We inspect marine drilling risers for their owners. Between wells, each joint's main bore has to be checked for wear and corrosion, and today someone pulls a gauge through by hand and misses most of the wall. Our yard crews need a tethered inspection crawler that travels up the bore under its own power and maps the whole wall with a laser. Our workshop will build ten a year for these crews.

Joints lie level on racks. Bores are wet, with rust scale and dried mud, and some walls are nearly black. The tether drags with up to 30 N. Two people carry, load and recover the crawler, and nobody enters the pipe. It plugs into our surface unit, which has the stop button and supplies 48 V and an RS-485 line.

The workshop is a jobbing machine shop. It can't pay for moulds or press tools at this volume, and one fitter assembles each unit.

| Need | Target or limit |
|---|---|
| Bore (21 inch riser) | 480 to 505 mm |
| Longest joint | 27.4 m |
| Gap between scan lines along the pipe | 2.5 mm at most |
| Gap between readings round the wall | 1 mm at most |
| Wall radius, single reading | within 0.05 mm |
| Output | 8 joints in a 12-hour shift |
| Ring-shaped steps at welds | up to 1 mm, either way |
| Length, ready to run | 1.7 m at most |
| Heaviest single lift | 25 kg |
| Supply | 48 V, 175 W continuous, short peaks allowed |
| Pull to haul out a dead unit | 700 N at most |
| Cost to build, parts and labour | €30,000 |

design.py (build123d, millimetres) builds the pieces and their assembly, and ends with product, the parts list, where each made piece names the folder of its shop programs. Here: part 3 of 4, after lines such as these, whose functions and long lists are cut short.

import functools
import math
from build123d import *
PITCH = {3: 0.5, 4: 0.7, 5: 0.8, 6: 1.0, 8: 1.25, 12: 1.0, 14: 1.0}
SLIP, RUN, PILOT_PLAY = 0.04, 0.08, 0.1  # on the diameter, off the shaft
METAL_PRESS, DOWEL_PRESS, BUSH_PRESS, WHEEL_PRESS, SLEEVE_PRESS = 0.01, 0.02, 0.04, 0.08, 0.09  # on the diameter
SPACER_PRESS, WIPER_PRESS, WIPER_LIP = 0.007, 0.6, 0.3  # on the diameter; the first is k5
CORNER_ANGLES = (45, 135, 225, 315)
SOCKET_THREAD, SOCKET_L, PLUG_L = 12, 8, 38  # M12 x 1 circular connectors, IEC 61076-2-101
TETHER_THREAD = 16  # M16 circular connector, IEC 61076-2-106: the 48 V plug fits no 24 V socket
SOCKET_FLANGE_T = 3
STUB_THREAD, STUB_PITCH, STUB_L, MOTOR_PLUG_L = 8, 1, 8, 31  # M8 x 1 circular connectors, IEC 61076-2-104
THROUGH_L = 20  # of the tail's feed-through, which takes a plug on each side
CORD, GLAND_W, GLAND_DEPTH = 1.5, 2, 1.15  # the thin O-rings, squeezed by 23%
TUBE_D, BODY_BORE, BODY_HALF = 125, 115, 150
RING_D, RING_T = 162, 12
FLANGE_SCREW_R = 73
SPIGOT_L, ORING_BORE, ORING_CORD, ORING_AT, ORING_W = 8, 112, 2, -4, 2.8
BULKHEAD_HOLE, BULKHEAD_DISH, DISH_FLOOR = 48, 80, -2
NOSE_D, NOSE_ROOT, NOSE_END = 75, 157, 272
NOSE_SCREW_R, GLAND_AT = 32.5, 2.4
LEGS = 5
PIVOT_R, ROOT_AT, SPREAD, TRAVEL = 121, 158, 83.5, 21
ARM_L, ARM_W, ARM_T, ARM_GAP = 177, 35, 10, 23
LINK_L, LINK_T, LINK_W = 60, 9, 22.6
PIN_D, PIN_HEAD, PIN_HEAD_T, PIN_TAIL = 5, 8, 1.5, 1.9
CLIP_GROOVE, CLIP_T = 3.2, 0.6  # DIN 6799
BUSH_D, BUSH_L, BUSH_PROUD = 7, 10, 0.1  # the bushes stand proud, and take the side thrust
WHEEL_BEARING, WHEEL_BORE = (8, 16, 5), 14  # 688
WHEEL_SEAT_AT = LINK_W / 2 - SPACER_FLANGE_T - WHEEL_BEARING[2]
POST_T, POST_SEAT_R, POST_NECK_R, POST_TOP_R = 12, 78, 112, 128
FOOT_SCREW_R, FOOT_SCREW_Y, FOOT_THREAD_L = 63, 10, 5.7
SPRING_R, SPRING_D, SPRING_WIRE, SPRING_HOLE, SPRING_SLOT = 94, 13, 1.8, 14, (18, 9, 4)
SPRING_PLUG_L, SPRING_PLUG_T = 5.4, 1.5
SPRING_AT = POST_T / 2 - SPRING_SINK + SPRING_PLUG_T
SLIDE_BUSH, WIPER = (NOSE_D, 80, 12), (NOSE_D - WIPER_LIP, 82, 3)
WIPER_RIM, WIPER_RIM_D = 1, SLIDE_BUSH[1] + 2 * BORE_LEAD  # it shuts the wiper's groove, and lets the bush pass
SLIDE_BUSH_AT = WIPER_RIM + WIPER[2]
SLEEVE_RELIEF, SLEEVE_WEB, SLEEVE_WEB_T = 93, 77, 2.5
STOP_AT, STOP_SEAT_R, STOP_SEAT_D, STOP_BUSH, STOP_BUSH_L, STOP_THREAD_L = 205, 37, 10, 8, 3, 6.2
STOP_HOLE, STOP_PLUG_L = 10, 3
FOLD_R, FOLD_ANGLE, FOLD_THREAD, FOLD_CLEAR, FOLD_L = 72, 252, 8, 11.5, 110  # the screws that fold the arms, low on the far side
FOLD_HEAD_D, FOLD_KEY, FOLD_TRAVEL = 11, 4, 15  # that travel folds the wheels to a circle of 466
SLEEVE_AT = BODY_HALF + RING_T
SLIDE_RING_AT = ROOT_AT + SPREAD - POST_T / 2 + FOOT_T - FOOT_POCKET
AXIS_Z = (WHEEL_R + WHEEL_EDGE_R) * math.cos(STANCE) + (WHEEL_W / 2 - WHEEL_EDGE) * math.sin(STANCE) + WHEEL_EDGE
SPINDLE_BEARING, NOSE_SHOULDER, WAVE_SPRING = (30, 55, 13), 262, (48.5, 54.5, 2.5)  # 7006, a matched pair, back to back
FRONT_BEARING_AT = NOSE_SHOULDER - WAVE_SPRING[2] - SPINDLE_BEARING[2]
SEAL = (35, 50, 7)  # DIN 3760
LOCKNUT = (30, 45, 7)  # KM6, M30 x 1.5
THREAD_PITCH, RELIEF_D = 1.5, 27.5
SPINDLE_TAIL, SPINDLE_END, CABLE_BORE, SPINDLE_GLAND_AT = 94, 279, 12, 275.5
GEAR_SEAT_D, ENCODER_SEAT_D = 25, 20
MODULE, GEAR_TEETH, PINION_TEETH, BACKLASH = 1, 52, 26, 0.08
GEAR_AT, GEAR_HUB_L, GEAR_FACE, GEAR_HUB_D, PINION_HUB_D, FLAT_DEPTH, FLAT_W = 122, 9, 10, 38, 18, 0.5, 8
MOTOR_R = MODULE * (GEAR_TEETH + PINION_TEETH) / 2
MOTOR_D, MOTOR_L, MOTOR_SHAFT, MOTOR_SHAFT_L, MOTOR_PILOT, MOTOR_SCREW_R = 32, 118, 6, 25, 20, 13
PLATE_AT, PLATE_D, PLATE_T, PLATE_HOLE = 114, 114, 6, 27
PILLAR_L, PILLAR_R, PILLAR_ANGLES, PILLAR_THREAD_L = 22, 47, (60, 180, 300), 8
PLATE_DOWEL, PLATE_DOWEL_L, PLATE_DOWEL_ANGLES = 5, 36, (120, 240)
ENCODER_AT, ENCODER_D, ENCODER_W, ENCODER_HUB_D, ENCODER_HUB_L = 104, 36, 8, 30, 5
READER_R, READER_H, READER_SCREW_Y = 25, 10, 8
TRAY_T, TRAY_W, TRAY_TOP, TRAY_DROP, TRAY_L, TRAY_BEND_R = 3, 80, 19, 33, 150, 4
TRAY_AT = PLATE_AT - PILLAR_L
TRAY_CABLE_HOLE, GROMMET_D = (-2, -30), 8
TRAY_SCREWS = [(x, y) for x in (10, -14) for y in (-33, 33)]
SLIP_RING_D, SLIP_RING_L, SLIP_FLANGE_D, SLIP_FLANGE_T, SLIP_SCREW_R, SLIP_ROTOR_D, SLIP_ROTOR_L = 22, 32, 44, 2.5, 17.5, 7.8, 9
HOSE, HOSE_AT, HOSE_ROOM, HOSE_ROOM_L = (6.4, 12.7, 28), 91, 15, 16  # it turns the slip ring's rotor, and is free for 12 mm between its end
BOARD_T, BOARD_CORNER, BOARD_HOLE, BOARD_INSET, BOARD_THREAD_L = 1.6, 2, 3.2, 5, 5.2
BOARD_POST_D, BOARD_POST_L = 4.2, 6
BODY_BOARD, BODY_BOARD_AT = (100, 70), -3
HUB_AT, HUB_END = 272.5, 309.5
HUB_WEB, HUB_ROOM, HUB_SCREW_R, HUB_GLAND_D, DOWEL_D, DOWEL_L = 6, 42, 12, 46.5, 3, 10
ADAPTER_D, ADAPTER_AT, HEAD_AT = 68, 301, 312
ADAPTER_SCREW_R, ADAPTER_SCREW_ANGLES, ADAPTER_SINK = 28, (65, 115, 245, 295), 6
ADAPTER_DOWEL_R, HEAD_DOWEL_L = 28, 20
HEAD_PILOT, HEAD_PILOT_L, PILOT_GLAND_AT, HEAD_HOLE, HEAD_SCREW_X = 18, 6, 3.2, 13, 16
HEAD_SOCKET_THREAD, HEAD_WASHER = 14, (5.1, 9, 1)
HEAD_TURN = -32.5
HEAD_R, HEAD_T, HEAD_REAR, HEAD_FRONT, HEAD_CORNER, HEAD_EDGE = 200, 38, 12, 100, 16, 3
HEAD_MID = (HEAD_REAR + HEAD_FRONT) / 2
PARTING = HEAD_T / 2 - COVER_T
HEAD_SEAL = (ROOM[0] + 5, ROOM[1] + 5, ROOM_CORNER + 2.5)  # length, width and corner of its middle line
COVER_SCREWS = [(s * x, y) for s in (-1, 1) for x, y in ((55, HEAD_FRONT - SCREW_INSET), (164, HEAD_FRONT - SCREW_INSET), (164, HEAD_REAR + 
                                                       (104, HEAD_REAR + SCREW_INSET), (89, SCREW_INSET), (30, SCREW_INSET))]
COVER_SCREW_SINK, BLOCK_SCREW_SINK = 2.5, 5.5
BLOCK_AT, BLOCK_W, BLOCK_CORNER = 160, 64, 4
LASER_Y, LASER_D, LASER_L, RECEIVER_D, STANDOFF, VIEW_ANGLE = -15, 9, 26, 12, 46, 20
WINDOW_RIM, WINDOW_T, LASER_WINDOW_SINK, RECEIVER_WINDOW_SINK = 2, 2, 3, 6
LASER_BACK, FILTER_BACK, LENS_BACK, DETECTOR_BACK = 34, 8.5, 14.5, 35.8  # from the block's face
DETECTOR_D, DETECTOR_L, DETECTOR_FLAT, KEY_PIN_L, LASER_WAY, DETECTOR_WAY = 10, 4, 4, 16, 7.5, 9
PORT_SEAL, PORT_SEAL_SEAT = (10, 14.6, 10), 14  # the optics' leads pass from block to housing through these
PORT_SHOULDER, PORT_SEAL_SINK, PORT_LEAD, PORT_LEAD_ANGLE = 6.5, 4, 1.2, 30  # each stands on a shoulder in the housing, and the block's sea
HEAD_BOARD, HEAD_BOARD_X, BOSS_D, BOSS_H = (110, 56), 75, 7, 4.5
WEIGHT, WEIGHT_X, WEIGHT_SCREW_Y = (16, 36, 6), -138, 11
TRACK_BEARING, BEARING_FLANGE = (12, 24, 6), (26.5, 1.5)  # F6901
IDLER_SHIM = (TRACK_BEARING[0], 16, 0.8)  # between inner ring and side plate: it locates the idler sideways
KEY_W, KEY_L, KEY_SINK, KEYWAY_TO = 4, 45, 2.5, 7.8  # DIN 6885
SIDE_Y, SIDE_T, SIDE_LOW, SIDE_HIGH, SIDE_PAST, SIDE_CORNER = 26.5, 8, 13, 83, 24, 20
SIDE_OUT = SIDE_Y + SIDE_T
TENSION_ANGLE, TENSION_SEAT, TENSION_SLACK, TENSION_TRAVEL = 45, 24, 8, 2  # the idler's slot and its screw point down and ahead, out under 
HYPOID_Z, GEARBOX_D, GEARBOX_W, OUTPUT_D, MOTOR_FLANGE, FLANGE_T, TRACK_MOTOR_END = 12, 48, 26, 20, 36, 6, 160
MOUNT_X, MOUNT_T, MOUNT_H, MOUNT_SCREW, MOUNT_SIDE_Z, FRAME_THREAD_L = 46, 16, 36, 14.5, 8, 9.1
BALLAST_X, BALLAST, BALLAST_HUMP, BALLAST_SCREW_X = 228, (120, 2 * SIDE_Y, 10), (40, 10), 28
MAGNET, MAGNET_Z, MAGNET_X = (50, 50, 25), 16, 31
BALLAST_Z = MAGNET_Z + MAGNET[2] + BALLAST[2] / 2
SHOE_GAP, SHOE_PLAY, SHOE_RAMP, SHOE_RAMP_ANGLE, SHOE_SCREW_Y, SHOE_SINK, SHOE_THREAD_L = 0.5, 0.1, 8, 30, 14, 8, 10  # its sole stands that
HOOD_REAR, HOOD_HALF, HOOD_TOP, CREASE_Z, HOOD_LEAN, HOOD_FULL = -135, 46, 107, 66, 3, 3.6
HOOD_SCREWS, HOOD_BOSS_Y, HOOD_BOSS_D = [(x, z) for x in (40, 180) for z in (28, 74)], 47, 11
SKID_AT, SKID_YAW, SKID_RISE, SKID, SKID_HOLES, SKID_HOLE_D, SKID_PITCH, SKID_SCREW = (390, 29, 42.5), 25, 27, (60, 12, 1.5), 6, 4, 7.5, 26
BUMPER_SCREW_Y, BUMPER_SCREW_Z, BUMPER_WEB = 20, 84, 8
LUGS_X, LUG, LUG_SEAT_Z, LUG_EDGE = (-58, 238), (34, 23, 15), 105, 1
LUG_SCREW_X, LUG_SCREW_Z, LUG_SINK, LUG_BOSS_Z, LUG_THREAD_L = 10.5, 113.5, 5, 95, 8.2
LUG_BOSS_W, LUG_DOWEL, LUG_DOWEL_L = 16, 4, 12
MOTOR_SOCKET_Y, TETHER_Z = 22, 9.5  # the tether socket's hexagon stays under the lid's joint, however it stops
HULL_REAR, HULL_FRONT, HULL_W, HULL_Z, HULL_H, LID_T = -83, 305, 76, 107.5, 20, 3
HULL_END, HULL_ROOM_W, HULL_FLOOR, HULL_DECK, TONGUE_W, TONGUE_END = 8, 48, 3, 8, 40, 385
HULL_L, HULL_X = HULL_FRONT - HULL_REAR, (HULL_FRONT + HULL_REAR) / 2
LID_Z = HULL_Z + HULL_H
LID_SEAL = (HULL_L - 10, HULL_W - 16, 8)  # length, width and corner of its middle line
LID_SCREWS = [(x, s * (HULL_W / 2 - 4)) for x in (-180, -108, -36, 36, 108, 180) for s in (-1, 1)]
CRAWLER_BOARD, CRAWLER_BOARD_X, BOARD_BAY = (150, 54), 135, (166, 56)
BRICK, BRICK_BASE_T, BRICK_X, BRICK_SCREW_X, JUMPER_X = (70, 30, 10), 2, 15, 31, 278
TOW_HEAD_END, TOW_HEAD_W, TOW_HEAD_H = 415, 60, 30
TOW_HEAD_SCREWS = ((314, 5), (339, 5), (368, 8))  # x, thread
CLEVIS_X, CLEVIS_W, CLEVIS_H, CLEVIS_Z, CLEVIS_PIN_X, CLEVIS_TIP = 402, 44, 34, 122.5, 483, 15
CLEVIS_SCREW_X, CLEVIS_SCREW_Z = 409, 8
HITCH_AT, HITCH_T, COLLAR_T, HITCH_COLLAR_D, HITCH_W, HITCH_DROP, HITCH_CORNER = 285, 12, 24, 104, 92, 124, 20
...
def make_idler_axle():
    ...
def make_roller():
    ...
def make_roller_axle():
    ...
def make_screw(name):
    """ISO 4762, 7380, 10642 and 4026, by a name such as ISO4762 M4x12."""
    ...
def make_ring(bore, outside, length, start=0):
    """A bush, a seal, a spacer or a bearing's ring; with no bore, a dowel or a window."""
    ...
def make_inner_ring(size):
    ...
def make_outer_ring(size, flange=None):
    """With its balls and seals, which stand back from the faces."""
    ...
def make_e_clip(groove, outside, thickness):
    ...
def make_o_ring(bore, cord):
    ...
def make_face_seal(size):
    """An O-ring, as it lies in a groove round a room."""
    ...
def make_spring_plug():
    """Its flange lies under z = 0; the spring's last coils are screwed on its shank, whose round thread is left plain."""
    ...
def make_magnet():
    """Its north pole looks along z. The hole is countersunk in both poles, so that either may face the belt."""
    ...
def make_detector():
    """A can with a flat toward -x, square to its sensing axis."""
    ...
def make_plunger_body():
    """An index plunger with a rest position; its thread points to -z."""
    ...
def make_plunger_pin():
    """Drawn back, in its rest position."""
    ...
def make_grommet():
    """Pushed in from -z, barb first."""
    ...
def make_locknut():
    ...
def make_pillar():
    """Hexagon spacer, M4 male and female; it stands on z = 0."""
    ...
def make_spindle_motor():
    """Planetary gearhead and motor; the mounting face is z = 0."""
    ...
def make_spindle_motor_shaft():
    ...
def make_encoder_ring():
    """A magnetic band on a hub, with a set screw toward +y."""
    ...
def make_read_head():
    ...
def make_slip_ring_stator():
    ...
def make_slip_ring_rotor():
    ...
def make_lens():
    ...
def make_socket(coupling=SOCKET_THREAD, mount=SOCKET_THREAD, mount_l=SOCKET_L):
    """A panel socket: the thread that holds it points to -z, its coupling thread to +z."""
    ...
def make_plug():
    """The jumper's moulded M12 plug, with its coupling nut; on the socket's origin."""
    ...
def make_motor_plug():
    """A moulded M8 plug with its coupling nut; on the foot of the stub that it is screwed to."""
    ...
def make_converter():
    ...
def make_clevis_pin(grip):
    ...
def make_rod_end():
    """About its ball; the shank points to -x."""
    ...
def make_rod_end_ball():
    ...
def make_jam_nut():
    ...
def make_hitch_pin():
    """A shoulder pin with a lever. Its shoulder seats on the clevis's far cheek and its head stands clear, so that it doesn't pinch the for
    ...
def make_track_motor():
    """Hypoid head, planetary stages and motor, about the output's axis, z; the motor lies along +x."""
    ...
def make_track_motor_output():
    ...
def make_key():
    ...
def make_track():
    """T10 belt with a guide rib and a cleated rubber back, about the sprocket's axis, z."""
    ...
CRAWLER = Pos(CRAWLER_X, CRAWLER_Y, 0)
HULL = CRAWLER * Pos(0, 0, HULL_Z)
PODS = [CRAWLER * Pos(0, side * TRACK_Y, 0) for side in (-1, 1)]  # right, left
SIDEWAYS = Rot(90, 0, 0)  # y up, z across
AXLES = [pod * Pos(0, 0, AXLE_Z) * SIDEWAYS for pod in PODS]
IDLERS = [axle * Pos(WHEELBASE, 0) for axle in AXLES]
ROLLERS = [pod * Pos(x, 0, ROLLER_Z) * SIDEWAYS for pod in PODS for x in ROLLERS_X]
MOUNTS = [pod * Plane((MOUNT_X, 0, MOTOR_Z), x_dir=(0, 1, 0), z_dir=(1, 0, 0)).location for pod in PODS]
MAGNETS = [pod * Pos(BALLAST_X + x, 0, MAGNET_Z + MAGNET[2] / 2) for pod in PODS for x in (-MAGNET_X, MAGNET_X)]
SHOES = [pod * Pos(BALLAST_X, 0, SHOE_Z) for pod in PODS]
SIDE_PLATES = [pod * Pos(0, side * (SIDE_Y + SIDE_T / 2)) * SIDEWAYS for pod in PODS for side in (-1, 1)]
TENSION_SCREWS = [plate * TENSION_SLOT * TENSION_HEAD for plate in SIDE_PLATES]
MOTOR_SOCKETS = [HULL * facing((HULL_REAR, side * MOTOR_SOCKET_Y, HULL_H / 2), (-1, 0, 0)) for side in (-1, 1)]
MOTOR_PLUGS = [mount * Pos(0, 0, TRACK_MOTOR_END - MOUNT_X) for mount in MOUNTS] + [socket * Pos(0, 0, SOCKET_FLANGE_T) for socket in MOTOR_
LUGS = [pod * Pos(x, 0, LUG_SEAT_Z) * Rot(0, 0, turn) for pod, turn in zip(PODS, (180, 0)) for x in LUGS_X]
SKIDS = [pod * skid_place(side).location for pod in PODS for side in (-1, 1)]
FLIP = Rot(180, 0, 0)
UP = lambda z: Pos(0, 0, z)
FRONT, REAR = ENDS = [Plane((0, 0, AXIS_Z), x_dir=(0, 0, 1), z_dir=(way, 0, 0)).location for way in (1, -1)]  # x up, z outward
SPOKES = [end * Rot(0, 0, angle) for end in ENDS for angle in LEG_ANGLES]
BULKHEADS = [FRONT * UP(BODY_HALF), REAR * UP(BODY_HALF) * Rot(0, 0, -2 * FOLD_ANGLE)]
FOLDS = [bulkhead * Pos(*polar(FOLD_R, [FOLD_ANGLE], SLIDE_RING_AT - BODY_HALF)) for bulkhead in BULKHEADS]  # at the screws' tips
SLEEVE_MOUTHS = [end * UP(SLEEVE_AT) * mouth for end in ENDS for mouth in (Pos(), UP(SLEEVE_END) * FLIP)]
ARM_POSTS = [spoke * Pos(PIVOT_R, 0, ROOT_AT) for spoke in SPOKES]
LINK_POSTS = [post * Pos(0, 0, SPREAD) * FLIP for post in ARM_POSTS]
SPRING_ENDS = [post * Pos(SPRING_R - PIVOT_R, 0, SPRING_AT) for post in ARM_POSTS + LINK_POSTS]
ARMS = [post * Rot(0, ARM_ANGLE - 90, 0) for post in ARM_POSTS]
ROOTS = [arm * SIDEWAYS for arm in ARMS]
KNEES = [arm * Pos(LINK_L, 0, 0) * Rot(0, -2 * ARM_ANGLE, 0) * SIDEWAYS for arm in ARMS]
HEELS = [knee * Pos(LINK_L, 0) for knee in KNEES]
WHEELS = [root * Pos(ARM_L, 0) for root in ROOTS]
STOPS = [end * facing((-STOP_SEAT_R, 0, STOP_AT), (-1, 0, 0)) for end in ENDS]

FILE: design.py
ROTOR = FRONT * Rot(0, 0, HEAD_TURN)
HEAD = ROTOR * Plane((0, 0, HEAD_AT), x_dir=(-1, 0, 0), z_dir=(0, 1, 0)).location
OPTICS = HEAD * Pos(BLOCK_AT, HEAD_MID, 0)
HEAD_SOCKET = ROTOR * UP(ADAPTER_AT) * FLIP
HEAD_PLUG = HEAD_SOCKET * UP(SOCKET_FLANGE_T)
MOTOR = FRONT * Pos(MOTOR_R, 0, PLATE_AT)
PINION = MOTOR * Rot(0, 0, -HEAD_TURN * GEAR_TEETH / PINION_TEETH + 180 / PINION_TEETH)
TRAY = FRONT * Pos(0, 0, TRAY_AT)
SHELF = FRONT * Plane((BOARD_POST_L - TRAY_DROP, 0, BODY_BOARD_AT), x_dir=(0, 0, 1), z_dir=(1, 0, 0)).location
HITCH = CRAWLER * Pos(CLEVIS_PIN_X, 0, CLEVIS_Z)
CROSS = HITCH * Rot(0, TOW_PITCH, 0)
BAR = CROSS * Pos(CROSS_L, 0) * Rot(0, 0, -TOW_YAW)
LOCK = CROSS * Pos(CROSS_L + LOCK_R, 0, CROSS_H / 2)
TAIL_PIN = Pos(-TAIL_PIN_AT, 0, AXIS_Z - FORK_DROP)
TAIL_SOCKET = REAR * Pos(0, 0, HITCH_AT + COLLAR_T)
INNER_PLUG = TAIL_SOCKET * UP(-SOCKET_L) * FLIP
TETHER_SOCKET = HULL * Plane((HULL_REAR, 0, TETHER_Z), x_dir=(0, 1, 0), z_dir=(-1, 0, 0)).location
JUMPER_SOCKET = HULL * facing((JUMPER_X, HULL_W / 2, HULL_H / 2), (0, 1, 0))

SCREWS = {"Post screw": "ISO10642 M4x10", "Flange screw": "ISO10642 M5x30", "Nose screw": "ISO4762 M4x16", "Stop screw": "ISO4762 M5x8", "Gear set screw": "ISO4026 M4x6",
          "Spring screw": "ISO7380 M4x12", "Spring draw screw": "ISO7380 M4x30", "Magnet screw": "ISO10642 M5x35",  # the draw screw is threaded up to its head
          "Spindle motor screw": "ISO7380 M3x10", "Plate screw": "ISO7380 M4x12", "Read head screw": "ISO4762 M3x16",
          "Tray screw": "ISO7380 M4x10", "Slip ring screw": "ISO7380 M3x6", "Board screw": "ISO7380 M3x6", "Hub screw": "ISO4762 M4x12", "Adapter screw": "ISO4762 M5x12",
          "Head screw": "ISO4762 M5x20", "Cover screw": "ISO4762 M3x12", "Block screw": "ISO4762 M3x30", "Weight screw": "ISO7380 M3x10", "Fork screw": "ISO4762 M6x20",
          "Hitch screw": "ISO4762 M4x20", "Purge screw": "ISO7380 M3x6", "Encoder set screw": "ISO4026 M3x5", "Shoe screw": "ISO4762 M4x30",
          "Frame screw": "ISO7380 M4x16", "Mount screw": "ISO4762 M3x20", "Tension screw": "ISO4762 M4x35", "Hood screw": "ISO7380 M5x20", "Skid screw": "ISO7380 M3x6",
          "Bumper screw": "ISO4762 M4x16", "Lug bolt": "ISO4762 M5x20", "Lug screw": "ISO4762 M5x25", "Lid screw": "ISO10642 M3x10",
          "Converter screw": "ISO7380 M3x6", "Tongue screw": "ISO7380 M5x20", "Tongue bolt": "ISO7380 M8x20", "Clevis screw": "ISO7380 M5x16"}


def screws(name, places):
    return [place * make_screw(SCREWS[name]) for place in places]


def each(piece, places):
    return [place * piece for place in places]


def across(frame, x, half, z):
    """Two places that face outward from the two sides of something."""
    return [frame * facing((x, side * half, z), (0, side, 0)) for side in (-1, 1)]


if __name__ == "__main__":
    pivots = ROOTS + KNEES + HEELS + WHEELS
    wheel_seats = [wheel * turn * UP(WHEEL_SEAT_AT) for wheel in WHEELS for turn in (Pos(), FLIP)]
    spindle_seats = [FRONT * UP(z) for z in (FRONT_BEARING_AT, NOSE_ROOT)]
    track_seats = [axle * turn * UP(SIDE_Y - BEARING_FLANGE[1]) for axle in AXLES for turn in (Pos(), FLIP)]
    track_seats += [idler * turn * UP(-IDLER_SHOULDER - TRACK_BEARING[2]) for idler in IDLERS for turn in (FLIP, Pos())]
    hitch_seats = [REAR * Pos(spot) for spot in polar(NOSE_SCREW_R, LEG_ANGLES, HITCH_AT + COLLAR_T - HITCH_SINK)]
    glands = [FRONT * UP(NOSE_ROOT + GLAND_AT), REAR * UP(NOSE_ROOT + GLAND_AT), REAR * UP(NOSE_ROOT + TAIL_L - GLAND_AT)]
    head_seats = [ROTOR * Pos(x, 0, ADAPTER_AT) * FLIP for x in (-HEAD_SCREW_X, HEAD_SCREW_X)]
    spring_seats = [end * UP(SPRING_SLOT[2] - POST_T / 2 - SPRING_AT) * FLIP for end in SPRING_ENDS]
    outward = (0, 1, 0)
    assembly = Compound(children=[
        HULL * make_hull(),  # Hull-1
        HULL * Pos(HULL_X, 0, HULL_H - GLAND_DEPTH / 2) * make_face_seal(LID_SEAL),  # Lid seal-1
        CRAWLER * Pos(HULL_X, 0, LID_Z) * make_hull_lid(),  # Hull lid-1
        *screws("Lid screw", [CRAWLER * Pos(HULL_X + x, y, LID_Z + LID_T) for x, y in LID_SCREWS]),  # Lid screw
        HULL * Pos(CRAWLER_BOARD_X, 0, HULL_DECK) * make_crawler_board(),  # Crawler board-1
        HULL * Pos(BRICK_X, 0, HULL_DECK) * make_converter(),  # Converter-1
        *screws("Converter screw", [HULL * Pos(x, y, HULL_DECK + BRICK_BASE_T) for x, y in BRICK_SCREWS]),  # Converter screw
        TETHER_SOCKET * make_socket(TETHER_THREAD),  # Tether socket-1
        JUMPER_SOCKET * make_socket(),  # Socket-1
        TAIL_SOCKET * make_socket(mount_l=THROUGH_L),  # Tail socket-1
        *each(make_plug(), [JUMPER_SOCKET, TAIL_SOCKET, INNER_PLUG]),  # Plug
        *each(make_socket(STUB_THREAD, STUB_THREAD), MOTOR_SOCKETS),  # Motor socket
        *each(make_ring(0, LUG_DOWEL, LUG_DOWEL_L), [p for x in LUGS_X for p in across(CRAWLER, x, (HULL_W - LUG_DOWEL_L) / 2, LUG_SCREW_Z)]),  # Lug dowel
        HULL * make_tow_head(),  # Tow head-1
        *screws("Tongue screw", [p for x, _ in TOW_HEAD_SCREWS[:2] for p in across(HULL, x, TOW_HEAD_W / 2, HULL_H / 2)]),  # Tongue screw
        *screws("Tongue bolt", across(HULL, TOW_HEAD_SCREWS[2][0], TOW_HEAD_W / 2, HULL_H / 2)),  # Tongue bolt
        HITCH * SIDEWAYS * make_clevis(),  # Clevis-1
        *screws("Clevis screw", [p for z in (-CLEVIS_SCREW_Z, CLEVIS_SCREW_Z) for p in across(CRAWLER, CLEVIS_SCREW_X, TOW_HEAD_W / 2, CLEVIS_Z + z)]),  # Clevis screw
        HITCH * SIDEWAYS * UP(CLEVIS_W / 2) * Rot(0, 0, 210) * make_hitch_pin(),  # Hitch pin-1
        *each(make_lug(), LUGS),  # Lug
        *screws("Lug bolt", [lug * Pos(-LUG_SCREW_X, 0, LUG[2] - LUG_SINK) for lug in LUGS]),  # Lug bolt
        *screws("Lug screw", [lug * facing((LUG_SCREW_X, LUG_BACK + LUG[1] - LUG_SINK, LUG_SCREW_Z - LUG_SEAT_Z), outward) for lug in LUGS]),  # Lug screw
        *each(make_track_cover(), PODS),  # Track cover
        *screws("Hood screw", [p for pod in PODS for x, z in HOOD_SCREWS for p in across(pod, x, HOOD_BOSS_Y, z)]),  # Hood screw
        *each(make_skid(), SKIDS),  # Skid
        *screws("Skid screw", [skid * Pos(x, 0, SKID[2]) for skid in SKIDS for x in (-SKID_SCREW, SKID_SCREW)]),  # Skid screw
        *each(make_bumper(), [pod * Pos(HOOD_REAR, 0) for pod in PODS]),  # Bumper
        *screws("Bumper screw", [pod * facing((HOOD_REAR - BUMPER_WEB, y, BUMPER_SCREW_Z), (-1, 0, 0)) for pod in PODS for y in (-BUMPER_SCREW_Y, BUMPER_SCREW_Y)]),  # Bumper screw
        *each(make_side_plate(), SIDE_PLATES),  # Side plate
        *screws("Frame screw", [p for pod in PODS for x, z in FRAME_SCREWS for p in across(pod, x, SIDE_OUT, z)]),  # Frame screw
        *each(make_ballast(), [pod * Pos(BALLAST_X, 0, BALLAST_Z) for pod in PODS]),  # Ballast
        *each(make_magnet(), [magnet * turn for magnet, turn in zip(MAGNETS, 2 * (Pos(), FLIP))]),  # Magnet
        *screws("Magnet screw", [magnet * FLIP * UP(MAGNET[2] / 2) for magnet in MAGNETS]),  # Magnet screw
        *each(make_wear_shoe(), SHOES),  # Wear shoe
        *screws("Shoe screw", [shoe * Pos(x, y, SHOE_SINK) * FLIP for shoe in SHOES for x, y in SHOE_SCREWS]),  # Shoe screw
        *each(make_motor_mount(), MOUNTS),  # Motor mount
        *screws("Mount screw", [mount * Pos(x, y, MOUNT_T) for mount in MOUNTS for x, y in MOUNT_SCREWS]),  # Mount screw
        *each(make_track_motor(), AXLES),  # Track motor
        *each(make_track_motor_output(), AXLES),  # Track motor output
        *each(make_motor_plug(), MOTOR_PLUGS),  # Motor plug
        *each(make_drive_shaft(), AXLES),  # Drive shaft
        *each(make_key(), [axle * Pos(TRACK_BEARING[0] / 2 - KEY_SINK, 0) for axle in AXLES]),  # Key
        *each(make_sprocket(), [axle * turn * UP(GEARBOX_W / 2 + 0.5) for axle in AXLES for turn in (Pos(), FLIP)]),  # Sprocket
        *each(make_inner_ring(TRACK_BEARING), track_seats),  # Track bearing inner
        *each(make_outer_ring(TRACK_BEARING, BEARING_FLANGE), track_seats),  # Track bearing outer
        *each(make_idler(), IDLERS),  # Idler
        *each(make_idler_axle(), [idler * Rot(0, 0, -TENSION_ANGLE) for idler in IDLERS]),  # Idler axle
        *each(make_ring(*IDLER_SHIM), [idler * turn * UP(IDLER_SHOULDER + TRACK_BEARING[2]) for idler in IDLERS for turn in (Pos(), FLIP)]),  # Idler shim
        *screws("Tension screw", TENSION_SCREWS),  # Tension screw
        *each(make_roller(), ROLLERS),  # Roller
        *each(make_roller_axle(), ROLLERS),  # Roller axle
        *each(make_track(), AXLES),  # Track
        CROSS * make_tow_cross(),  # Tow cross-1
        LOCK * make_plunger_body(),  # Plunger body-1
        LOCK * make_plunger_pin(),  # Plunger pin-1
        BAR * make_tow_bar(),  # Tow bar-1
        BAR * Pos(TOW_L, 0) * make_rod_end(),  # Rod end-1
        TAIL_PIN * make_rod_end_ball(),  # Rod end ball-1
        BAR * facing((BAR_L, 0, 0), (1, 0, 0)) * make_jam_nut(),  # Jam nut-1
        BAR * UP(CROSS_H / 2) * make_clevis_pin(CROSS_H),  # Yaw pin-1
        TAIL_PIN * UP(FORK_W / 2) * make_clevis_pin(FORK_W),  # Tail pin-1
        *each(make_e_clip(TOW_CLIP_GROOVE, 12, TOW_CLIP_T), [place * UP(-grip / 2 - 0.12 - TOW_CLIP_T) for place, grip in ((CROSS * Pos(CROSS_L, 0) * Rot(0, 0, 180), CROSS_H), (TAIL_PIN, FORK_W))]),  # Tow clip
        TAIL_PIN * Rot(0, 0, 180) * make_tail_fork(),  # Tail fork-1
        *screws("Fork screw", [REAR * Pos(-FORK_DROP, y, HITCH_AT) * FLIP for y in (-FORK_SCREW, FORK_SCREW)]),  # Fork screw
        REAR * UP(HITCH_AT) * make_hitch_plate(),  # Hitch plate-1
        *each(make_ring(*SEAL_WASHER), hitch_seats),  # Sealing washer
        *screws("Hitch screw", [seat * UP(SEAL_WASHER[2]) for seat in hitch_seats]),  # Hitch screw
        FRONT * make_body_tube(),  # Body tube-1
        *each(make_bulkhead(), BULKHEADS),  # Bulkhead
        *each(make_o_ring(ORING_BORE, ORING_CORD), [end * UP(BODY_HALF + ORING_AT) for end in ENDS]),  # O-ring
        *each(make_o_ring(72, CORD), glands),  # Tube seal
        FRONT * UP(NOSE_ROOT) * make_nose(),  # Nose-1
        REAR * UP(NOSE_ROOT) * make_tail_tube(),  # Tail tube-1
        *screws("Nose screw", [spoke * Pos(-NOSE_SCREW_R, 0, BODY_HALF + DISH_FLOOR) * FLIP for spoke in SPOKES]),  # Nose screw
        *each(make_arm_post(), ARM_POSTS),  # Arm post
        *each(make_link_post(), LINK_POSTS),  # Link post
        *screws("Post screw", [post * Pos(FOOT_SCREW_R - PIVOT_R, y, POST_T / 2) for post in ARM_POSTS + LINK_POSTS for y in (-FOOT_SCREW_Y, FOOT_SCREW_Y)]),  # Post screw
        *screws("Flange screw", [post * Pos(FLANGE_SCREW_R - PIVOT_R, 0, POST_T / 2) for post in ARM_POSTS]),  # Flange screw
        *each(make_slide_sleeve(), [end * UP(SLEEVE_AT) for end in ENDS]),  # Slide sleeve
        *each(make_ring(SLIDE_BUSH[0], SLIDE_BUSH[1] + BUSH_PRESS, SLIDE_BUSH[2], SLIDE_BUSH_AT), SLEEVE_MOUTHS),  # Slide bush
        *each(make_ring(WIPER[0], WIPER[1] + WIPER_PRESS, WIPER[2], WIPER_RIM), SLEEVE_MOUTHS),  # Wiper
        *each(make_slide_ring(), [end * UP(SLIDE_RING_AT + RING_T) * FLIP for end in ENDS]),  # Slide ring
        *each(make_ring(5.3, STOP_BUSH, STOP_BUSH_L), STOPS),  # Stop bush
        *screws("Stop screw", [stop * UP(STOP_BUSH_L) for stop in STOPS]),  # Stop screw
        *each(make_ring(0, STOP_HOLE + 0.3, STOP_PLUG_L, SLEEVE_RELIEF / 2 + 0.3 - STOP_SEAT_R), STOPS),  # Stop plug
        *each(make_fold_screw(), [tip * FLIP for tip in FOLDS]),  # Fold screw
        *each(make_spring(), SPRING_ENDS[:len(SPOKES)]),  # Spring
        *each(make_spring_plug(), SPRING_ENDS),  # Spring plug
        *screws("Spring screw", spring_seats[:len(SPOKES)]),  # Spring screw
        *screws("Spring draw screw", spring_seats[len(SPOKES):]),  # Spring draw screw
        *each(make_arm(), ARMS),  # Arm
        *each(make_link(), KNEES),  # Link
        *each(make_ring(PIN_D, BUSH_D + BUSH_PRESS, BUSH_L, LINK_W / 2 + BUSH_PROUD - BUSH_L), [pivot * turn for pivot in ROOTS + KNEES + HEELS for turn in (Pos(), FLIP)]),  # Pivot bush
        *each(make_pivot_pin(), [pivot * UP(ARM_W / 2) for pivot in pivots]),  # Pivot pin
        *each(make_e_clip(CLIP_GROOVE, 7, CLIP_T), [pivot * UP(-ARM_W / 2 - 0.12 - CLIP_T) for pivot in pivots]),  # Pin clip
        *each(make_wheel(), WHEELS),  # Wheel
        *each(make_wheel_spacer(), [wheel * turn for wheel in WHEELS for turn in (Pos(), FLIP)]),  # Wheel spacer
        *each(make_inner_ring(WHEEL_BEARING), wheel_seats),  # Wheel bearing inner
        *each(make_outer_ring(WHEEL_BEARING), wheel_seats),  # Wheel bearing outer
        ROTOR * UP(SPINDLE_TAIL) * make_spindle(),  # Spindle-1
        *each(make_inner_ring(SPINDLE_BEARING), spindle_seats),  # Spindle bearing inner
        *each(make_outer_ring(SPINDLE_BEARING), spindle_seats),  # Spindle bearing outer
        ROTOR * UP(NOSE_ROOT + SPINDLE_BEARING[2]) * make_inner_spacer(),  # Inner spacer-1
        FRONT * UP(NOSE_ROOT + SPINDLE_BEARING[2]) * make_outer_spacer(),  # Outer spacer-1
        FRONT * UP(NOSE_SHOULDER - WAVE_SPRING[2]) * make_ring(*WAVE_SPRING),  # Wave spring-1
        ROTOR * UP(NOSE_ROOT - LOCKNUT[2]) * make_locknut(),  # Locknut-1
        FRONT * UP(NOSE_END - SEAL[2]) * make_ring(*SEAL),  # Shaft seal-1
        ROTOR * UP(GEAR_AT) * make_spindle_gear(),  # Spindle gear-1
        PINION * UP(GEAR_AT - PLATE_AT) * make_pinion(),  # Pinion-1
        *screws("Gear set screw", [ROTOR * facing((0, (GEAR_SEAT_D - SLIP / 2) / 2 - FLAT_DEPTH + 6, GEAR_AT + GEAR_HUB_L / 2), outward), PINION * facing((0, MOTOR_SHAFT / 2 - FLAT_DEPTH + 6, GEAR_AT - PLATE_AT + GEAR_HUB_L / 2), outward)]),  # Gear set screw
        *each(make_pillar(), [FRONT * Pos(spot) * FLIP for spot in polar(PILLAR_R, PILLAR_ANGLES, BODY_HALF - SPIGOT_L) + [(x, y, PLATE_AT) for x, y in TRAY_SCREWS]]),  # Pillar
        FRONT * UP(PLATE_AT) * make_motor_plate(),  # Motor plate-1
        *each(make_ring(0, PLATE_DOWEL, PLATE_DOWEL_L), [FRONT * Pos(spot) for spot in polar(PILLAR_R, PLATE_DOWEL_ANGLES, PLATE_AT)]),  # Plate dowel
        *screws("Plate screw", [FRONT * Pos(spot) * FLIP for spot in polar(PILLAR_R, PILLAR_ANGLES, PLATE_AT)]),  # Plate screw
        MOTOR * make_spindle_motor(),  # Spindle motor-1
        PINION * make_spindle_motor_shaft(),  # Spindle motor shaft-1
        *screws("Spindle motor screw", [FRONT * Pos(x, y, PLATE_AT + PLATE_T) for x, y in MOTOR_SCREWS]),  # Spindle motor screw
        ROTOR * UP(ENCODER_AT) * make_encoder_ring(),  # Encoder ring-1
        *screws("Encoder set screw", [ROTOR * facing((0, (ENCODER_HUB_D - SLIP) / 2, ENCODER_AT + ENCODER_HUB_L / 2), outward)]),  # Encoder set screw
        FRONT * Pos(-READER_R, 0, PLATE_AT) * make_read_head(),  # Read head-1
        *screws("Read head screw", [FRONT * Pos(x, y, PLATE_AT - READER_H) * FLIP for x, y in READER_SCREWS]),  # Read head screw
        TRAY * make_board_tray(),  # Board tray-1
        TRAY * Pos(TRAY_CABLE_HOLE) * make_grommet(),  # Grommet-1
        *screws("Tray screw", [TRAY * Pos(x, y, -TRAY_T) * FLIP for x, y in TRAY_SCREWS]),  # Tray screw
        *each(make_ring(3, BOARD_POST_D, BOARD_POST_L), [TRAY * facing((-TRAY_DROP, y, z), (1, 0, 0)) for y, z in TRAY_POSTS]),  # Board post
        SHELF * make_body_board(),  # Body board-1
        TRAY * UP(-TRAY_T) * make_slip_ring_stator(),  # Slip ring stator-1
        ROTOR * UP(TRAY_AT - TRAY_T) * make_slip_ring_rotor(),  # Slip ring rotor-1
        *screws("Slip ring screw", [TRAY * Pos(x, y, -TRAY_T - SLIP_FLANGE_T) * FLIP for x, y in SLIP_SCREWS]),  # Slip ring screw
        ROTOR * UP(HOSE_AT) * make_ring(*HOSE),  # Slip ring hose-1
        ROTOR * UP(SPINDLE_GLAND_AT) * make_o_ring(SEAL[0] - 2 * CORD, CORD),  # Spindle seal-1
        ROTOR * UP(HUB_AT) * make_hub(),  # Hub-1
        ROTOR * Pos(HUB_SCREW_R, 0, SPINDLE_END - DOWEL_L / 2) * make_ring(0, DOWEL_D, DOWEL_L),  # Hub dowel-1
        *screws("Hub screw", [ROTOR * Pos(spot) for spot in polar(HUB_SCREW_R, CORNER_ANGLES, SPINDLE_END + HUB_WEB)]),  # Hub screw
        ROTOR * UP(ADAPTER_AT) * make_head_adapter(),  # Head adapter-1
        ROTOR * UP(ADAPTER_AT - GLAND_DEPTH / 2) * make_o_ring(HUB_GLAND_D - CORD, CORD),  # Hub seal-1
        ROTOR * UP(HEAD_AT + PILOT_GLAND_AT) * make_o_ring(HEAD_PILOT - 2 * CORD, CORD),  # Pilot seal-1
        HEAD_SOCKET * make_socket(STUB_THREAD, HEAD_SOCKET_THREAD),  # Head socket-1
        HEAD_PLUG * make_motor_plug(),  # Head plug-1
        ROTOR * Pos(ADAPTER_DOWEL_R, 0, (ADAPTER_AT + HEAD_AT - HEAD_DOWEL_L) / 2) * make_ring(0, DOWEL_D, HEAD_DOWEL_L),  # Head dowel-1
        *screws("Adapter screw", [ROTOR * Pos(spot) for spot in polar(ADAPTER_SCREW_R, ADAPTER_SCREW_ANGLES, HEAD_AT - ADAPTER_SINK)]),  # Adapter screw
        *each(make_ring(*HEAD_WASHER), head_seats),  # Head washer
        *screws("Head screw", [seat * UP(HEAD_WASHER[2]) for seat in head_seats]),  # Head screw
        HEAD * make_head_housing(),  # Head housing-1
        HEAD * Pos(0, HEAD_MID, PARTING - GLAND_DEPTH / 2) * make_face_seal(HEAD_SEAL),  # Head seal-1
        *each(make_ring(*PORT_SEAL, -PORT_SHOULDER), [OPTICS * port for port in LEAD_PORTS]),  # Port seal
        HEAD * UP(PARTING) * make_head_cover(),  # Head cover-1

        *screws("Cover screw", [HEAD * Pos(x, y, HEAD_T / 2 - COVER_SCREW_SINK) for x, y in COVER_SCREWS]),  # Cover screw
        *screws("Block screw", [HEAD * Pos(x, y, HEAD_T / 2 - BLOCK_SCREW_SINK) for x, y in HEAD_BLOCK_SCREWS]),  # Block screw
        OPTICS * make_optics_block(),  # Optics block-1
        *screws("Purge screw", [OPTICS * PURGE_PORT]),  # Purge screw
        HEAD * Pos(-BLOCK_AT, HEAD_MID, 0) * Rot(0, 0, 180) * make_balance_block(),  # Balance block-1
        OPTICS * LASER_PORT * UP(-LASER_BACK) * make_ring(0, LASER_D - SLIP, LASER_L),  # Laser-1
        OPTICS * LASER_PORT * UP(-LASER_WINDOW_SINK) * make_ring(0, LASER_D + WINDOW_RIM - 0.1, WINDOW_T),  # Laser window-1
        OPTICS * RECEIVER_PORT * UP(-RECEIVER_WINDOW_SINK) * make_ring(0, RECEIVER_D + WINDOW_RIM - 0.1, WINDOW_T),  # Receiver window-1
        OPTICS * RECEIVER_PORT * UP(-FILTER_BACK) * make_ring(0, RECEIVER_D - SLIP, 2),  # Filter-1
        OPTICS * RECEIVER_PORT * UP(-LENS_BACK) * make_lens(),  # Lens-1
        OPTICS * RECEIVER_PORT * UP(-FILTER_BACK - STOP_RING_L) * make_lens_stop(),  # Lens stop-1
        OPTICS * RECEIVER_PORT * UP(-DETECTOR_BACK) * make_detector(),  # Detector-1
        OPTICS * KEY_PIN * UP(-KEY_PIN_L) * make_ring(0, DOWEL_D, KEY_PIN_L),  # Detector pin-1
        HEAD * Pos(HEAD_BOARD_X, HEAD_MID, BOSS_Z) * make_head_board(),  # Head board-1
        *screws("Board screw", [HULL * Pos(x, y, HULL_DECK + BOARD_T) for x, y in HULL_BOSSES] + [SHELF * Pos(x, y, BOARD_T) for x, y in board_holes(BODY_BOARD)] + [HEAD * Pos(x, y, BOSS_Z + BOARD_T) for x, y in HEAD_BOARD_SCREWS]),  # Board screw
        HEAD * Pos(WEIGHT_X, HEAD_MID, BOSS_Z) * make_counterweight(),  # Counterweight-1
        *screws("Weight screw", [HEAD * Pos(x, y, BOSS_Z + WEIGHT[2]) for x, y in WEIGHT_SCREWS]),  # Weight screw
    ])

    def made(material, finish, *names):
        return {name: {"folder": name.lower().replace(" ", "_"), "material": material, "finish": finish} for name in names}

    def bought(what, finish, grams, *names, **more):
        return {name: {"bought": what, "finish": finish, "grams": grams, **more} for name in names}

    def thread(male, d, start, end, pitch=None):
        return {"male": male, "d": d, "pitch": pitch or PITCH[d], "from": list(start), "to": list(end)}

    stub_thread = thread(True, STUB_THREAD, (0, 0, SOCKET_FLANGE_T), (0, 0, SOCKET_FLANGE_T + STUB_L), STUB_PITCH)
    nut_thread = thread(False, STUB_THREAD, (0, 0, 2), (0, 0, STUB_L), STUB_PITCH)
    PLUNGER = "stainless index plunger with rest position, pin 6, M10 x 1"
    ROD_END = "stainless high-misalignment rod end M8 male with wide ball, 8 x 20"
    TRACK_MOTOR = "sealed DC motor 24 V 40 W with planetary gearbox 15:1 and hypoid head 10:1, optical encoder 3.3 V, hollow shaft 12"
    ALUMINIUM, STAINLESS, ACETAL = "aluminium 6061-T6", "stainless steel 316", "acetal (POM)"
    BLACK, GREY, BLUE = "#1c1c1e anodised aluminium", "#4a4947 anodised aluminium", "#0592d2 anodised aluminium"
    DARK_SCREWS = ("Block screw", "Lid screw", "Post screw", "Adapter screw", "Spring screw", "Spring draw screw")  # all screws are A4 stainless; these are passivated black
    pieces = {
        **made(ALUMINIUM, BLUE, "Body tube"),
        **made(ALUMINIUM, "#1a64a0 anodised aluminium", "Clevis", "Lug"),
        **made(ALUMINIUM, BLACK, "Bulkhead", "Slide ring", "Head adapter", "Optics block", "Lens stop", "Balance block", "Hull", "Hull lid", "Tow head",
               "Tail fork", "Hitch plate", "Side plate", "Motor mount", "Sprocket", "Idler"),
        **made(ALUMINIUM, "#323235 anodised aluminium", "Head housing", "Head cover"),
        **made("aluminium 7075-T6", BLACK, "Arm post", "Link post"),
        **made("aluminium 7075-T6", GREY, "Arm", "Link", "Tow cross", "Tow bar"),
        **made(ALUMINIUM, "aluminium", "Motor plate"),
        **made("aluminium 5052-H32", "aluminium", "Board tray"),
        **made("aluminium A356", "#0c2f96 gloss paint", "Track cover"),
        **made(STAINLESS, "stainless steel", "Nose", "Tail tube", "Hub", "Inner spacer", "Outer spacer", "Wheel spacer", "Fold screw", "Pivot pin", "Pinion", "Drive shaft", "Idler axle",
               "Roller axle"),
        **made("stainless steel 420", "stainless steel", "Spindle"),
        **made("stainless steel 304", "stainless steel", "Skid"),
        **made("stainless spring steel 301", "stainless steel", "Spring"),
        **made("phosphor bronze", "#d2ab80 bronze", "Slide sleeve", "Spindle gear"),
        **made("brass C360", "brass", "Counterweight"),
        **made("mild steel S235", "zinc steel", "Ballast"),
        **made(ACETAL, "black plastic", "Wheel", "Roller", "Wear shoe"),
        **made("PA12", "black plastic", "Bumper"),
        **made("FR4", "green", "Crawler board", "Body board", "Head board"),
        **{name: {"bought": size, "finish": "#2c2c2e stainless steel" if name in DARK_SCREWS else "stainless steel"} for name, size in SCREWS.items()},
        "Pin clip": {"bought": "DIN6799 3.2", "finish": "stainless steel"}, "Tow clip": {"bought": "DIN6799 6", "finish": "stainless steel"},
        "Hub dowel": {"bought": "ISO2338 3x10"}, "Head dowel": {"bought": "ISO2338 3x20"}, "Board post": {"bought": "STANDOFF M3x6"},
        "Plate dowel": {"bought": "ISO2338 5x36"}, "Detector pin": {"bought": "ISO2338 3x16", "finish": "stainless steel"},
        "Lug dowel": {"bought": "ISO2338 4x12", "finish": "stainless steel"},
        **{name: {"bought": f"ORING {size}", "material": "rubber NBR"}
           for name, size in (("O-ring", "112x2"), ("Tube seal", "72x1.5"), ("Spindle seal", "32x1.5"), ("Hub seal", "45x1.5"), ("Pilot seal", "15x1.5"))},
        **bought("nitrile O-ring seal, 270 bore, 1.5 cord", "black rubber", 1.9, "Lid seal", material="rubber NBR"),
        **bought("nitrile O-ring seal, 235 bore, 1.5 cord", "black rubber", 1.6, "Head seal", material="rubber NBR"),
        **bought("rubber sealing sleeve 10 x 14.6 x 10", "black rubber", 1, "Port seal", material="rubber NBR"),
        **bought("stainless bonded sealing washer M5, 5.1 x 9 x 1", "stainless steel", 0.3, "Head washer"),
        **bought("stainless bonded sealing washer M4, 4.1 x 7 x 1", "stainless steel", 0.2, "Sealing washer"),
        **bought("stainless screw-in plug for a 13 mm extension spring, M4", "stainless steel", 3.7, "Spring plug",
                 threads=[thread(False, 4, (0, 0, -SPRING_PLUG_T), (0, 0, SPRING_PLUG_L))]),
        **bought("PTFE-lined bronze plain bearing bush, ISO 3547, 75 x 80 x 12", "#d2ab80 bronze", 58, "Slide bush"),
        **bought("polyurethane rod wiper seal 75 x 82 x 3", "#d2ab80 rubber", 3, "Wiper", material="TPU"),
        **bought("rubber blanking plug for a 10 mm hole", "black rubber", 0.3, "Stop plug", material="rubber NBR"),
        **bought("polymer sleeve bearing 5 x 7 x 10", "grey plastic", 0.3, "Pivot bush", material=ACETAL),
        **bought("stainless spacer bush 5.3 x 8 x 3", "stainless steel", 0.7, "Stop bush"),
        **bought("stainless ball bearing 688-2RS, 8 x 16 x 5", "steel", 1.3, "Wheel bearing inner"),
        **bought("stainless ball bearing 688-2RS, 8 x 16 x 5", "stainless steel", 2.6, "Wheel bearing outer"),
        **bought("stainless flanged ball bearing F6901-2RS, 12 x 24 x 6", "steel", 3.5, "Track bearing inner"),
        **bought("stainless flanged ball bearing F6901-2RS, 12 x 24 x 6", "steel", 8.5, "Track bearing outer"),
        **bought("stainless shim washer 12 x 16 x 0.8", "stainless steel", 0.6, "Idler shim"),
        **bought("angular contact ball bearing 7006, matched pair, 30 x 55 x 13", "steel", 38, "Spindle bearing inner"),
        **bought("angular contact ball bearing 7006, matched pair, 30 x 55 x 13", "steel", 77, "Spindle bearing outer"),
        **bought("shaft seal with dust lip and stainless spring, DIN 3760 AS 35 x 50 x 7", "black rubber", 12, "Shaft seal", material="rubber NBR"),
        **bought("wave spring washer for a 55 bearing, 48.5 x 54.5, 4 free, 140 N at 2.5", "steel", 4, "Wave spring"),
        **bought("silicone hose 6.4 x 12.7, 28 long", "grey rubber", 3, "Slip ring hose", material="silicone"),
        **bought("rubber grommet 4 x 8 for 3 mm sheet", "black rubber", 0.3, "Grommet", material="rubber NBR"),
        **bought("bearing locknut KM6, M30 x 1.5", "steel", 43, "Locknut", threads=[thread(False, LOCKNUT[0], (0, 0, LOCKNUT[2]), (0, 0, 0), THREAD_PITCH)]),
        **bought("hexagon spacer M4 x 22, male and female", "stainless steel", 6, "Pillar",
                 threads=[thread(True, 4, (0, 0, 0), (0, 0, -6)), thread(False, 4, (0, 0, PILLAR_L), (0, 0, PILLAR_L - 10))]),
        **bought("DC servo gearmotor 24 V 50 W, 32 mm, planetary gearbox 6:1", "blackened steel", 410, "Spindle motor",
                 threads=[thread(False, 3, (x, y, 0), (x, y, -6)) for x, y, _ in polar(MOTOR_SCREW_R, CORNER_ANGLES)]),
        **bought("DC servo gearmotor 24 V 50 W, 32 mm, planetary gearbox 6:1", "steel", 10, "Spindle motor shaft"),
        **bought("magnetic ring encoder 5 V, 8192 counts with index, 20 mm bore", "steel", 30, "Encoder ring",
                 threads=[thread(False, 3, (0, ENCODER_HUB_D / 2, ENCODER_HUB_L / 2), (0, ENCODER_SEAT_D / 2, ENCODER_HUB_L / 2))]),
        **bought("magnetic ring encoder 5 V, 8192 counts with index, 20 mm bore", "black plastic", 8, "Read head"),
        **bought("capsule slip ring 22 mm, 6 ways 2 A, gold contacts, 600 rpm", "black plastic", 20, "Slip ring stator"),
        **bought("capsule slip ring 22 mm, 6 ways 2 A, gold contacts, 600 rpm", "black plastic", 8, "Slip ring rotor"),
        **bought("laser diode module 660 nm 4 mW 5 V, switched at up to 100 kHz, 9 x 26", "brass", 6, "Laser"),
        **bought("position-sensitive detector, 3.5 long, in a 10 mm can with a flat", "steel", 2, "Detector"),
        **bought("coated glass window 11 x 2", "clear", 0.4, "Laser window", material="glass"),
        **bought("coated glass window 14 x 2", "clear", 0.8, "Receiver window", material="glass"),
        **bought("bandpass filter 660 nm, 12 x 2", "red glass", 0.6, "Filter", material="glass"),
        **bought("plano-convex lens 12 mm, f 15", "clear", 0.9, "Lens", material="glass"),
        **bought("sealed M12 hybrid panel socket, 2 x 6 A and 2 pairs", "nickel", 14, "Socket",
                 threads=[thread(True, SOCKET_THREAD, (0, 0, 0), (0, 0, -SOCKET_L)), thread(True, SOCKET_THREAD, (0, 0, 3), (0, 0, 12))]),
        **bought("sealed M12 hybrid panel feed-through, 2 x 6 A and 2 pairs", "nickel", 22, "Tail socket",
                 threads=[thread(True, SOCKET_THREAD, (0, 0, 0), (0, 0, -THROUGH_L)), thread(True, SOCKET_THREAD, (0, 0, 3), (0, 0, 12))]),
        **bought("sealed M16 panel socket for the tether, 48 V 8 A and 2 pairs", "nickel", 20, "Tether socket",
                 threads=[thread(True, SOCKET_THREAD, (0, 0, 0), (0, 0, -SOCKET_L))]),
        **bought("sealed M8 hybrid panel socket, 2 x 4 A and 4 signals", "nickel", 6, "Motor socket",
                 threads=[thread(True, STUB_THREAD, (0, 0, 0), (0, 0, -SOCKET_L), STUB_PITCH), stub_thread]),
        **bought("sealed M8 panel socket with M14 mounting thread, 5 ways 3 A", "nickel", 12, "Head socket",
                 threads=[thread(True, HEAD_SOCKET_THREAD, (0, 0, 0), (0, 0, -SOCKET_L)), stub_thread]),
        **bought("moulded M12 hybrid plug, 2 x 6 A and 2 pairs", "black plastic", 18, "Plug", threads=[thread(False, SOCKET_THREAD, (0, 0, 3), (0, 0, 12))]),
        **bought("moulded M8 hybrid plug, 2 x 4 A and 4 signals", "black plastic", 6, "Motor plug", threads=[nut_thread]),
        **bought("M8 plug, 5 ways 3 A", "black plastic", 6, "Head plug", threads=[nut_thread]),
        **bought("DC/DC converter 48 V to 24 V 300 W, baseplate cooled", "black plastic", 60, "Converter"),
        **bought(ROD_END, "stainless steel", 32, "Rod end", threads=[thread(True, 8, (-ROD_END_L + 26, 0, 0), (-ROD_END_L, 0, 0))]),
        **bought(ROD_END, "stainless steel", 17, "Rod end ball"),
        "Jam nut": {"bought": "ISO4035 M8", "finish": "stainless steel"},
        **bought(PLUNGER, "stainless steel", 11, "Plunger body", threads=[thread(True, LOCK_THREAD, (0, 0, 0), (0, 0, 0.2 - CHEEK_T), LOCK_PITCH)]),
        **bought(PLUNGER, "black plastic", 9, "Plunger pin"),
        **bought("epoxy-coated neodymium block magnet 50 x 50 x 25, hole countersunk on both sides", "black paint", 462, "Magnet"),
        **bought("grooved clevis pin 8 x 22", "stainless steel", 11, "Yaw pin"),
        **bought("grooved clevis pin 8 x 36", "stainless steel", 17, "Tail pin"),
        **bought("stainless shoulder pin 8 x 32 with lever, M6 end", "stainless steel", 40, "Hitch pin",
                 threads=[thread(True, HITCH_THREAD, (0, 0, -(CLEVIS_W + FORK_GAP) / 2), (0, 0, -(CLEVIS_W + FORK_GAP) / 2 - HITCH_THREAD_L))]),
        **bought(TRACK_MOTOR, "blackened steel", 720, "Track motor",
                 threads=[thread(False, 3, (MOUNT_X, HYPOID_Z + y, x), (MOUNT_X - FLANGE_T, HYPOID_Z + y, x)) for x, y in MOUNT_SCREWS]
                 + [thread(True, STUB_THREAD, (TRACK_MOTOR_END, HYPOID_Z, 0), (TRACK_MOTOR_END + STUB_L, HYPOID_Z, 0), STUB_PITCH)]),
        **bought(TRACK_MOTOR, "steel", 60, "Track motor output"),
        **bought("parallel key DIN 6885 A 4 x 4 x 45", "steel", 6, "Key"),
        **bought("track belt 50 T10 / 900 with guide rib and cleated rubber back", "black rubber", 400, "Track", material="rubber NBR"),  # polyurethane on steel cords under the rubber
    }

    def copies(name, *numbers):
        return [f"{name}-{n}" for n in numbers]

    def first(name, count, skip=0):
        return copies(name, *range(skip + 1, skip + count + 1))

    def one(*names):
        return [f"{name}-1" for name in names]

    def several(*counts):
        return [copy for name, count in counts for copy in first(name, count)]

    def at(place, x=0, y=0, z=0):
        return [round(v, 3) for v in (place * Pos(x, y, z)).position]

    def way(place, x=0, y=0, z=1):
        return [round(v, 6) for v in ((place * Pos(x, y, z)).position - place.position).normalized()]

    def put(what, come=None, travel=40, **more):
        return {"put": [what] if isinstance(what, str) else what, **({"from": list(come), "travel": travel} if come else {}), **more}

    def group(name, *steps):
        return {"group": name, "steps": list(steps)}

    def hinge(name, on, moves, place, **more):
        return {"name": name, "type": "hinge", "on": on, "moves": moves, "at": at(place), "axis": way(place), **more}

    AHEAD, BACK, LEFT, RIGHT, ABOVE, BELOW = (1, 0, 0), (-1, 0, 0), (0, 1, 0), (0, -1, 0), (0, 0, 1), (0, 0, -1)
    SIDES, SETS, ALL_LEGS = ("right", "left"), ("front", "rear"), 2 * LEGS
    FOLD_TURN = round(360 * FOLD_TRAVEL / PITCH[FOLD_THREAD])
    bodies = {"crawler": [], "tow cross": ["Tow cross-1", "Yaw pin-1", "Tow clip-1", "Plunger body-1"], "tow lock": ["Plunger pin-1"],
              "tow bar": ["Tow bar-1", "Rod end-1", "Jam nut-1"]}
    bodies["scanner"] = [*one("Body tube", "Nose", "Tail tube", "Hitch plate", "Tail fork", "Tail pin", "Rod end ball", "Outer spacer", "Shaft seal", "Motor plate",
                              "Spindle motor", "Read head", "Board tray", "Grommet", "Body board", "Slip ring stator", "Wave spring", "Tail socket"),
                         *several(("Bulkhead", 2), ("O-ring", 2), ("Tube seal", 3), ("Nose screw", 10), ("Hitch screw", 5), ("Sealing washer", 5), ("Fork screw", 2),
                                  ("Arm post", 10), ("Post screw", 20), ("Flange screw", 10), ("Stop bush", 2), ("Stop screw", 2), ("Spring", 10), ("Spring plug", 10),
                                  ("Pivot bush", 20), ("Spindle bearing outer", 2), ("Pillar", 7), ("Plate screw", 3), ("Spindle motor screw", 4), ("Read head screw", 2),
                                  ("Tray screw", 4), ("Board post", 4), ("Slip ring screw", 3), ("Spring screw", 10), ("Plate dowel", 2)),
                         "Tow clip-2", "Plug-2", "Plug-3", *first("Board screw", 4, 4)]
    bodies["head"] = [*one("Spindle", "Inner spacer", "Locknut", "Spindle gear", "Gear set screw", "Encoder ring", "Encoder set screw", "Slip ring rotor",
                           "Slip ring hose", "Hub", "Hub dowel", "Head adapter", "Head dowel", "Head housing", "Head cover", "Optics block", "Purge screw",
                           "Balance block", "Laser", "Laser window", "Receiver window", "Filter", "Lens", "Detector", "Head board", "Counterweight",
                           "Lens stop", "Detector pin", "Spindle seal", "Hub seal", "Pilot seal", "Head seal", "Head socket", "Head plug"),
                      *several(("Spindle bearing inner", 2), ("Hub screw", 4), ("Adapter screw", 4), ("Head screw", 2), ("Cover screw", 12), ("Block screw", 12),
                               ("Weight screw", 2), ("Head washer", 2), ("Port seal", 2)),
                      *first("Board screw", 4, 8)]
    bodies["pinion"] = ["Pinion-1", "Spindle motor shaft-1", "Gear set screw-2"]
    # The tow bar swings aside for hitching, as drawn. For a run it is set straight and the plunger is dropped into it: crawler and bar then push as one, and their
    # length is fixed. The link's pivots have no stops; they are used within these ranges, which lie evenly about the level link
    about_level = [round(TOW_PITCH) - TOW_TILT, round(TOW_PITCH) + TOW_TILT]
    yaw, fall = math.radians(TOW_YAW), math.asin(TOW_FALL / (CROSS_L + TOW_L))  # with the bar straight, and crawler and scanner in line on the floor
    in_line = {"tow yaw": TOW_YAW, "tow pitch": TOW_PITCH - math.degrees(fall), "tow ball.tilt": TOW_PITCH - math.degrees(math.atan(math.tan(fall) * math.cos(yaw))),
               "tow ball.lean": math.degrees(math.asin(math.sin(fall) * math.sin(yaw))), "tow ball.turn": -math.degrees(math.atan(math.tan(yaw) * math.cos(fall)))}
    joints = [hinge("tow pitch", "crawler", "tow cross", HITCH * SIDEWAYS, range=about_level, holds_by="load"),
              hinge("tow yaw", "tow cross", "tow bar", BAR, range=[-2, 2 * round(TOW_YAW) + 2], holds_by="load"),
              {**hinge("tow lock", "tow cross", "tow lock", LOCK * FLIP), "type": "slide", "range": [0, LOCK_STROKE], "after": in_line,
               "holds_by": ["Plunger pin-1", "Plunger body-1"]},
              {**hinge("tow ball", "tow bar", "scanner", TAIL_PIN, holds_by="load"), "type": "ball",
               "range": {"tilt": about_level, "lean": [-15, 15], "turn": [-2 * round(TOW_YAW) - 2, 2]}},
              hinge("head spin", "scanner", "head", FRONT * UP(FRONT_BEARING_AT)), hinge("pinion", "scanner", "pinion", MOTOR)]
    couples = [{"follows": "pinion", "drive": "head spin", "ratio": -GEAR_TEETH / PINION_TEETH, "between": ["Pinion-1", "Spindle gear-1"]}]
    drives = [{"joint": "head spin", "by": ["Spindle motor-1", "Spindle motor shaft-1"], "rated": 0.7, "peak": 1.5, "speed": 1800}]
    # The locknut, the purge screw and every other fixing screw get a sealing threadlocker, which is no join here
    joins = [["Shaft seal-1", "Nose-1", "press"], ["Grommet-1", "Board tray-1", "snap"], ["Hub dowel-1", "Spindle-1", "press"], ["Head dowel-1", "Head adapter-1", "press"],
             *[[part, "Optics block-1", "glue"] for part in one("Laser", "Laser window", "Receiver window", "Filter", "Lens stop", "Lens", "Detector")],
             ["Detector pin-1", "Optics block-1", "press"], ["Slip ring hose-1", "Slip ring rotor-1", "press"], ["Slip ring hose-1", "Spindle-1", "press"],
             *[[seal, "Head housing-1", "press"] for seal in first("Port seal", 2)], *[[dowel, "Bulkhead-1", "press"] for dowel in first("Plate dowel", 2)],
             *[[post, "Board tray-1", "press"] for post in first("Board post", 4)], *[[dowel, "Hull-1", "press"] for dowel in first("Lug dowel", 4)]]
    loops, stops, springs, order, floor_wheels = [], [], [], [], []

    for k, side in enumerate(SIDES):
        n, drive, idler = k + 1, f"{side} track", f"{side} idler"
        bodies[drive] = [f"Drive shaft-{n}", f"Key-{n}", f"Track motor output-{n}", *first("Sprocket", 2, 2 * k), *first("Track bearing inner", 2, 2 * k)]
        bodies[idler] = [f"Idler-{n}", *first("Track bearing outer", 2, 4 + 2 * k)]
        joints += [hinge(drive, "crawler", drive, AXLES[k] * FLIP), hinge(idler, "crawler", idler, IDLERS[k] * FLIP)]
        couples.append({"follows": idler, "drive": drive, "between": [f"Idler-{n}", f"Sprocket-{2 * k + 1}"], "belt": f"Track-{n}"})
        drives.append({"joint": drive, "by": [f"Track motor-{n}", f"Track motor output-{n}"], "rated": 6, "peak": 9, "speed": 240})
        floor_wheels.append([drive, f"Sprocket-{2 * k + 1}"])
        for m in range(3 * k + 1, 3 * k + 4):
            bodies[f"roller {m}"] = [f"Roller-{m}"]
            joints.append(hinge(f"roller {m}", "crawler", f"roller {m}", ROLLERS[m - 1] * FLIP))
        right, left = 2 * k + 1, 2 * k + 2
        bearing = lambda m: [f"Track bearing inner-{m}", f"Track bearing outer-{m}"]
        joins += [[f"Track bearing outer-{m}", f"Side plate-{m}", "press"] for m in (right, left)]
        joins += [[f"Track bearing outer-{m + 4}", f"Idler-{n}", "press"] for m in (right, left)]
        order += [group(f"{side} gearmotor", put([f"Track motor-{n}", f"Track motor output-{n}"]), put(f"Motor mount-{n}", AHEAD, 100),
                        put(first("Mount screw", 4, 4 * k), AHEAD, 100), put(f"Motor plug-{n}", AHEAD, 15)),
                  group(f"{side} shaft", put(f"Drive shaft-{n}"), put(f"Key-{n}", AHEAD, 10), put(f"@{side} gearmotor", RIGHT, 70), put(f"Sprocket-{right}", RIGHT),
                        put(f"Sprocket-{left}", LEFT)),
                  group(f"{side} idler", put(f"Idler-{n}"), put(bearing(left + 4), LEFT), put(f"Idler axle-{n}", RIGHT, 70), put(bearing(right + 4), RIGHT),
                        put(f"Idler shim-{right}", RIGHT), put(f"Idler shim-{left}", LEFT)),
                  group(f"{side} ballast", put(f"Ballast-{n}"), put(first("Magnet", 2, 2 * k), BELOW), put(first("Magnet screw", 2, 2 * k), BELOW),
                        put(f"Wear shoe-{n}", BELOW), put(first("Shoe screw", 2, 2 * k), BELOW)),
                  group(f"{side} closing plate", put(f"Side plate-{right}"), put(bearing(right), LEFT)),
                  group(f"{side} track unit", put(f"Side plate-{left}"), put(bearing(left), RIGHT), put(f"@{side} shaft", RIGHT, 80), put(f"@{side} ballast", RIGHT),
                        put(copies("Frame screw", *range(8 * k + 2, 8 * k + 9, 2)), LEFT), put(first("Roller axle", 3, 3 * k), RIGHT),
                        put(first("Roller", 3, 3 * k), RIGHT, 70),
                        put(f"@{side} idler", RIGHT, 70), put(f"Track-{n}", RIGHT, 70), put(f"@{side} closing plate", RIGHT),
                        put(copies("Frame screw", *range(8 * k + 1, 8 * k + 8, 2)), RIGHT),
                        put(first("Tension screw", 2, 2 * k), way(TENSION_SCREWS[0])), put(f"Track cover-{n}", ABOVE, 110),
                        *[step for m, flank in ((0, RIGHT), (1, LEFT)) for step in (put(copies("Hood screw", *range(8 * k + 1 + m, 8 * k + 9, 2)), flank),
                                                                                    put(f"Skid-{right + m}", way(SKIDS[2 * k + m])),
                                                                                    put(first("Skid screw", 2, 4 * k + 2 * m), way(SKIDS[2 * k + m])))],
                        put(f"Bumper-{n}", BACK), put(first("Bumper screw", 2, 2 * k), BACK), put(first("Lug", 2, 2 * k), ABOVE), put(first("Lug bolt", 2, 2 * k), ABOVE))]

    def arm_steps(e):
        """Posts, slide, springs and arms of one end, on the body."""
        legs, out, under = range(LEGS * e, LEGS * e + LEGS), way(ENDS[e]), way(STOPS[e])
        steps = [*[put(f"@post {k + 1}", out, 140) for k in legs], put(first("Post screw", 2 * LEGS, 2 * LEGS * e) + first("Flange screw", LEGS, LEGS * e), out, 140),
                 put(f"Fold screw-{e + 1}", way(ENDS[e], z=-1), 120), put(f"@{SETS[e]} slide", out, 140), put(f"Stop bush-{e + 1}", under), put(f"Stop screw-{e + 1}", under),
                 put(f"Stop plug-{e + 1}", under, 10), put(first("Spring draw screw", LEGS, LEGS * e), out)]  # each reaches its slack spring, and draws it home
        for k in legs:
            steps += [put(f"@arm {k + 1}", way(SPOKES[k], 1, 0, 0)), *pinned(k), *pinned(k + 2 * ALL_LEGS)]
        return steps

    def bushes(k):
        return first("Pivot bush", 2, 2 * k)

    def bushed(k):
        return [put(bush, way(pivots[k], z=sense), 15) for bush, sense in zip(bushes(k), (1, -1))]
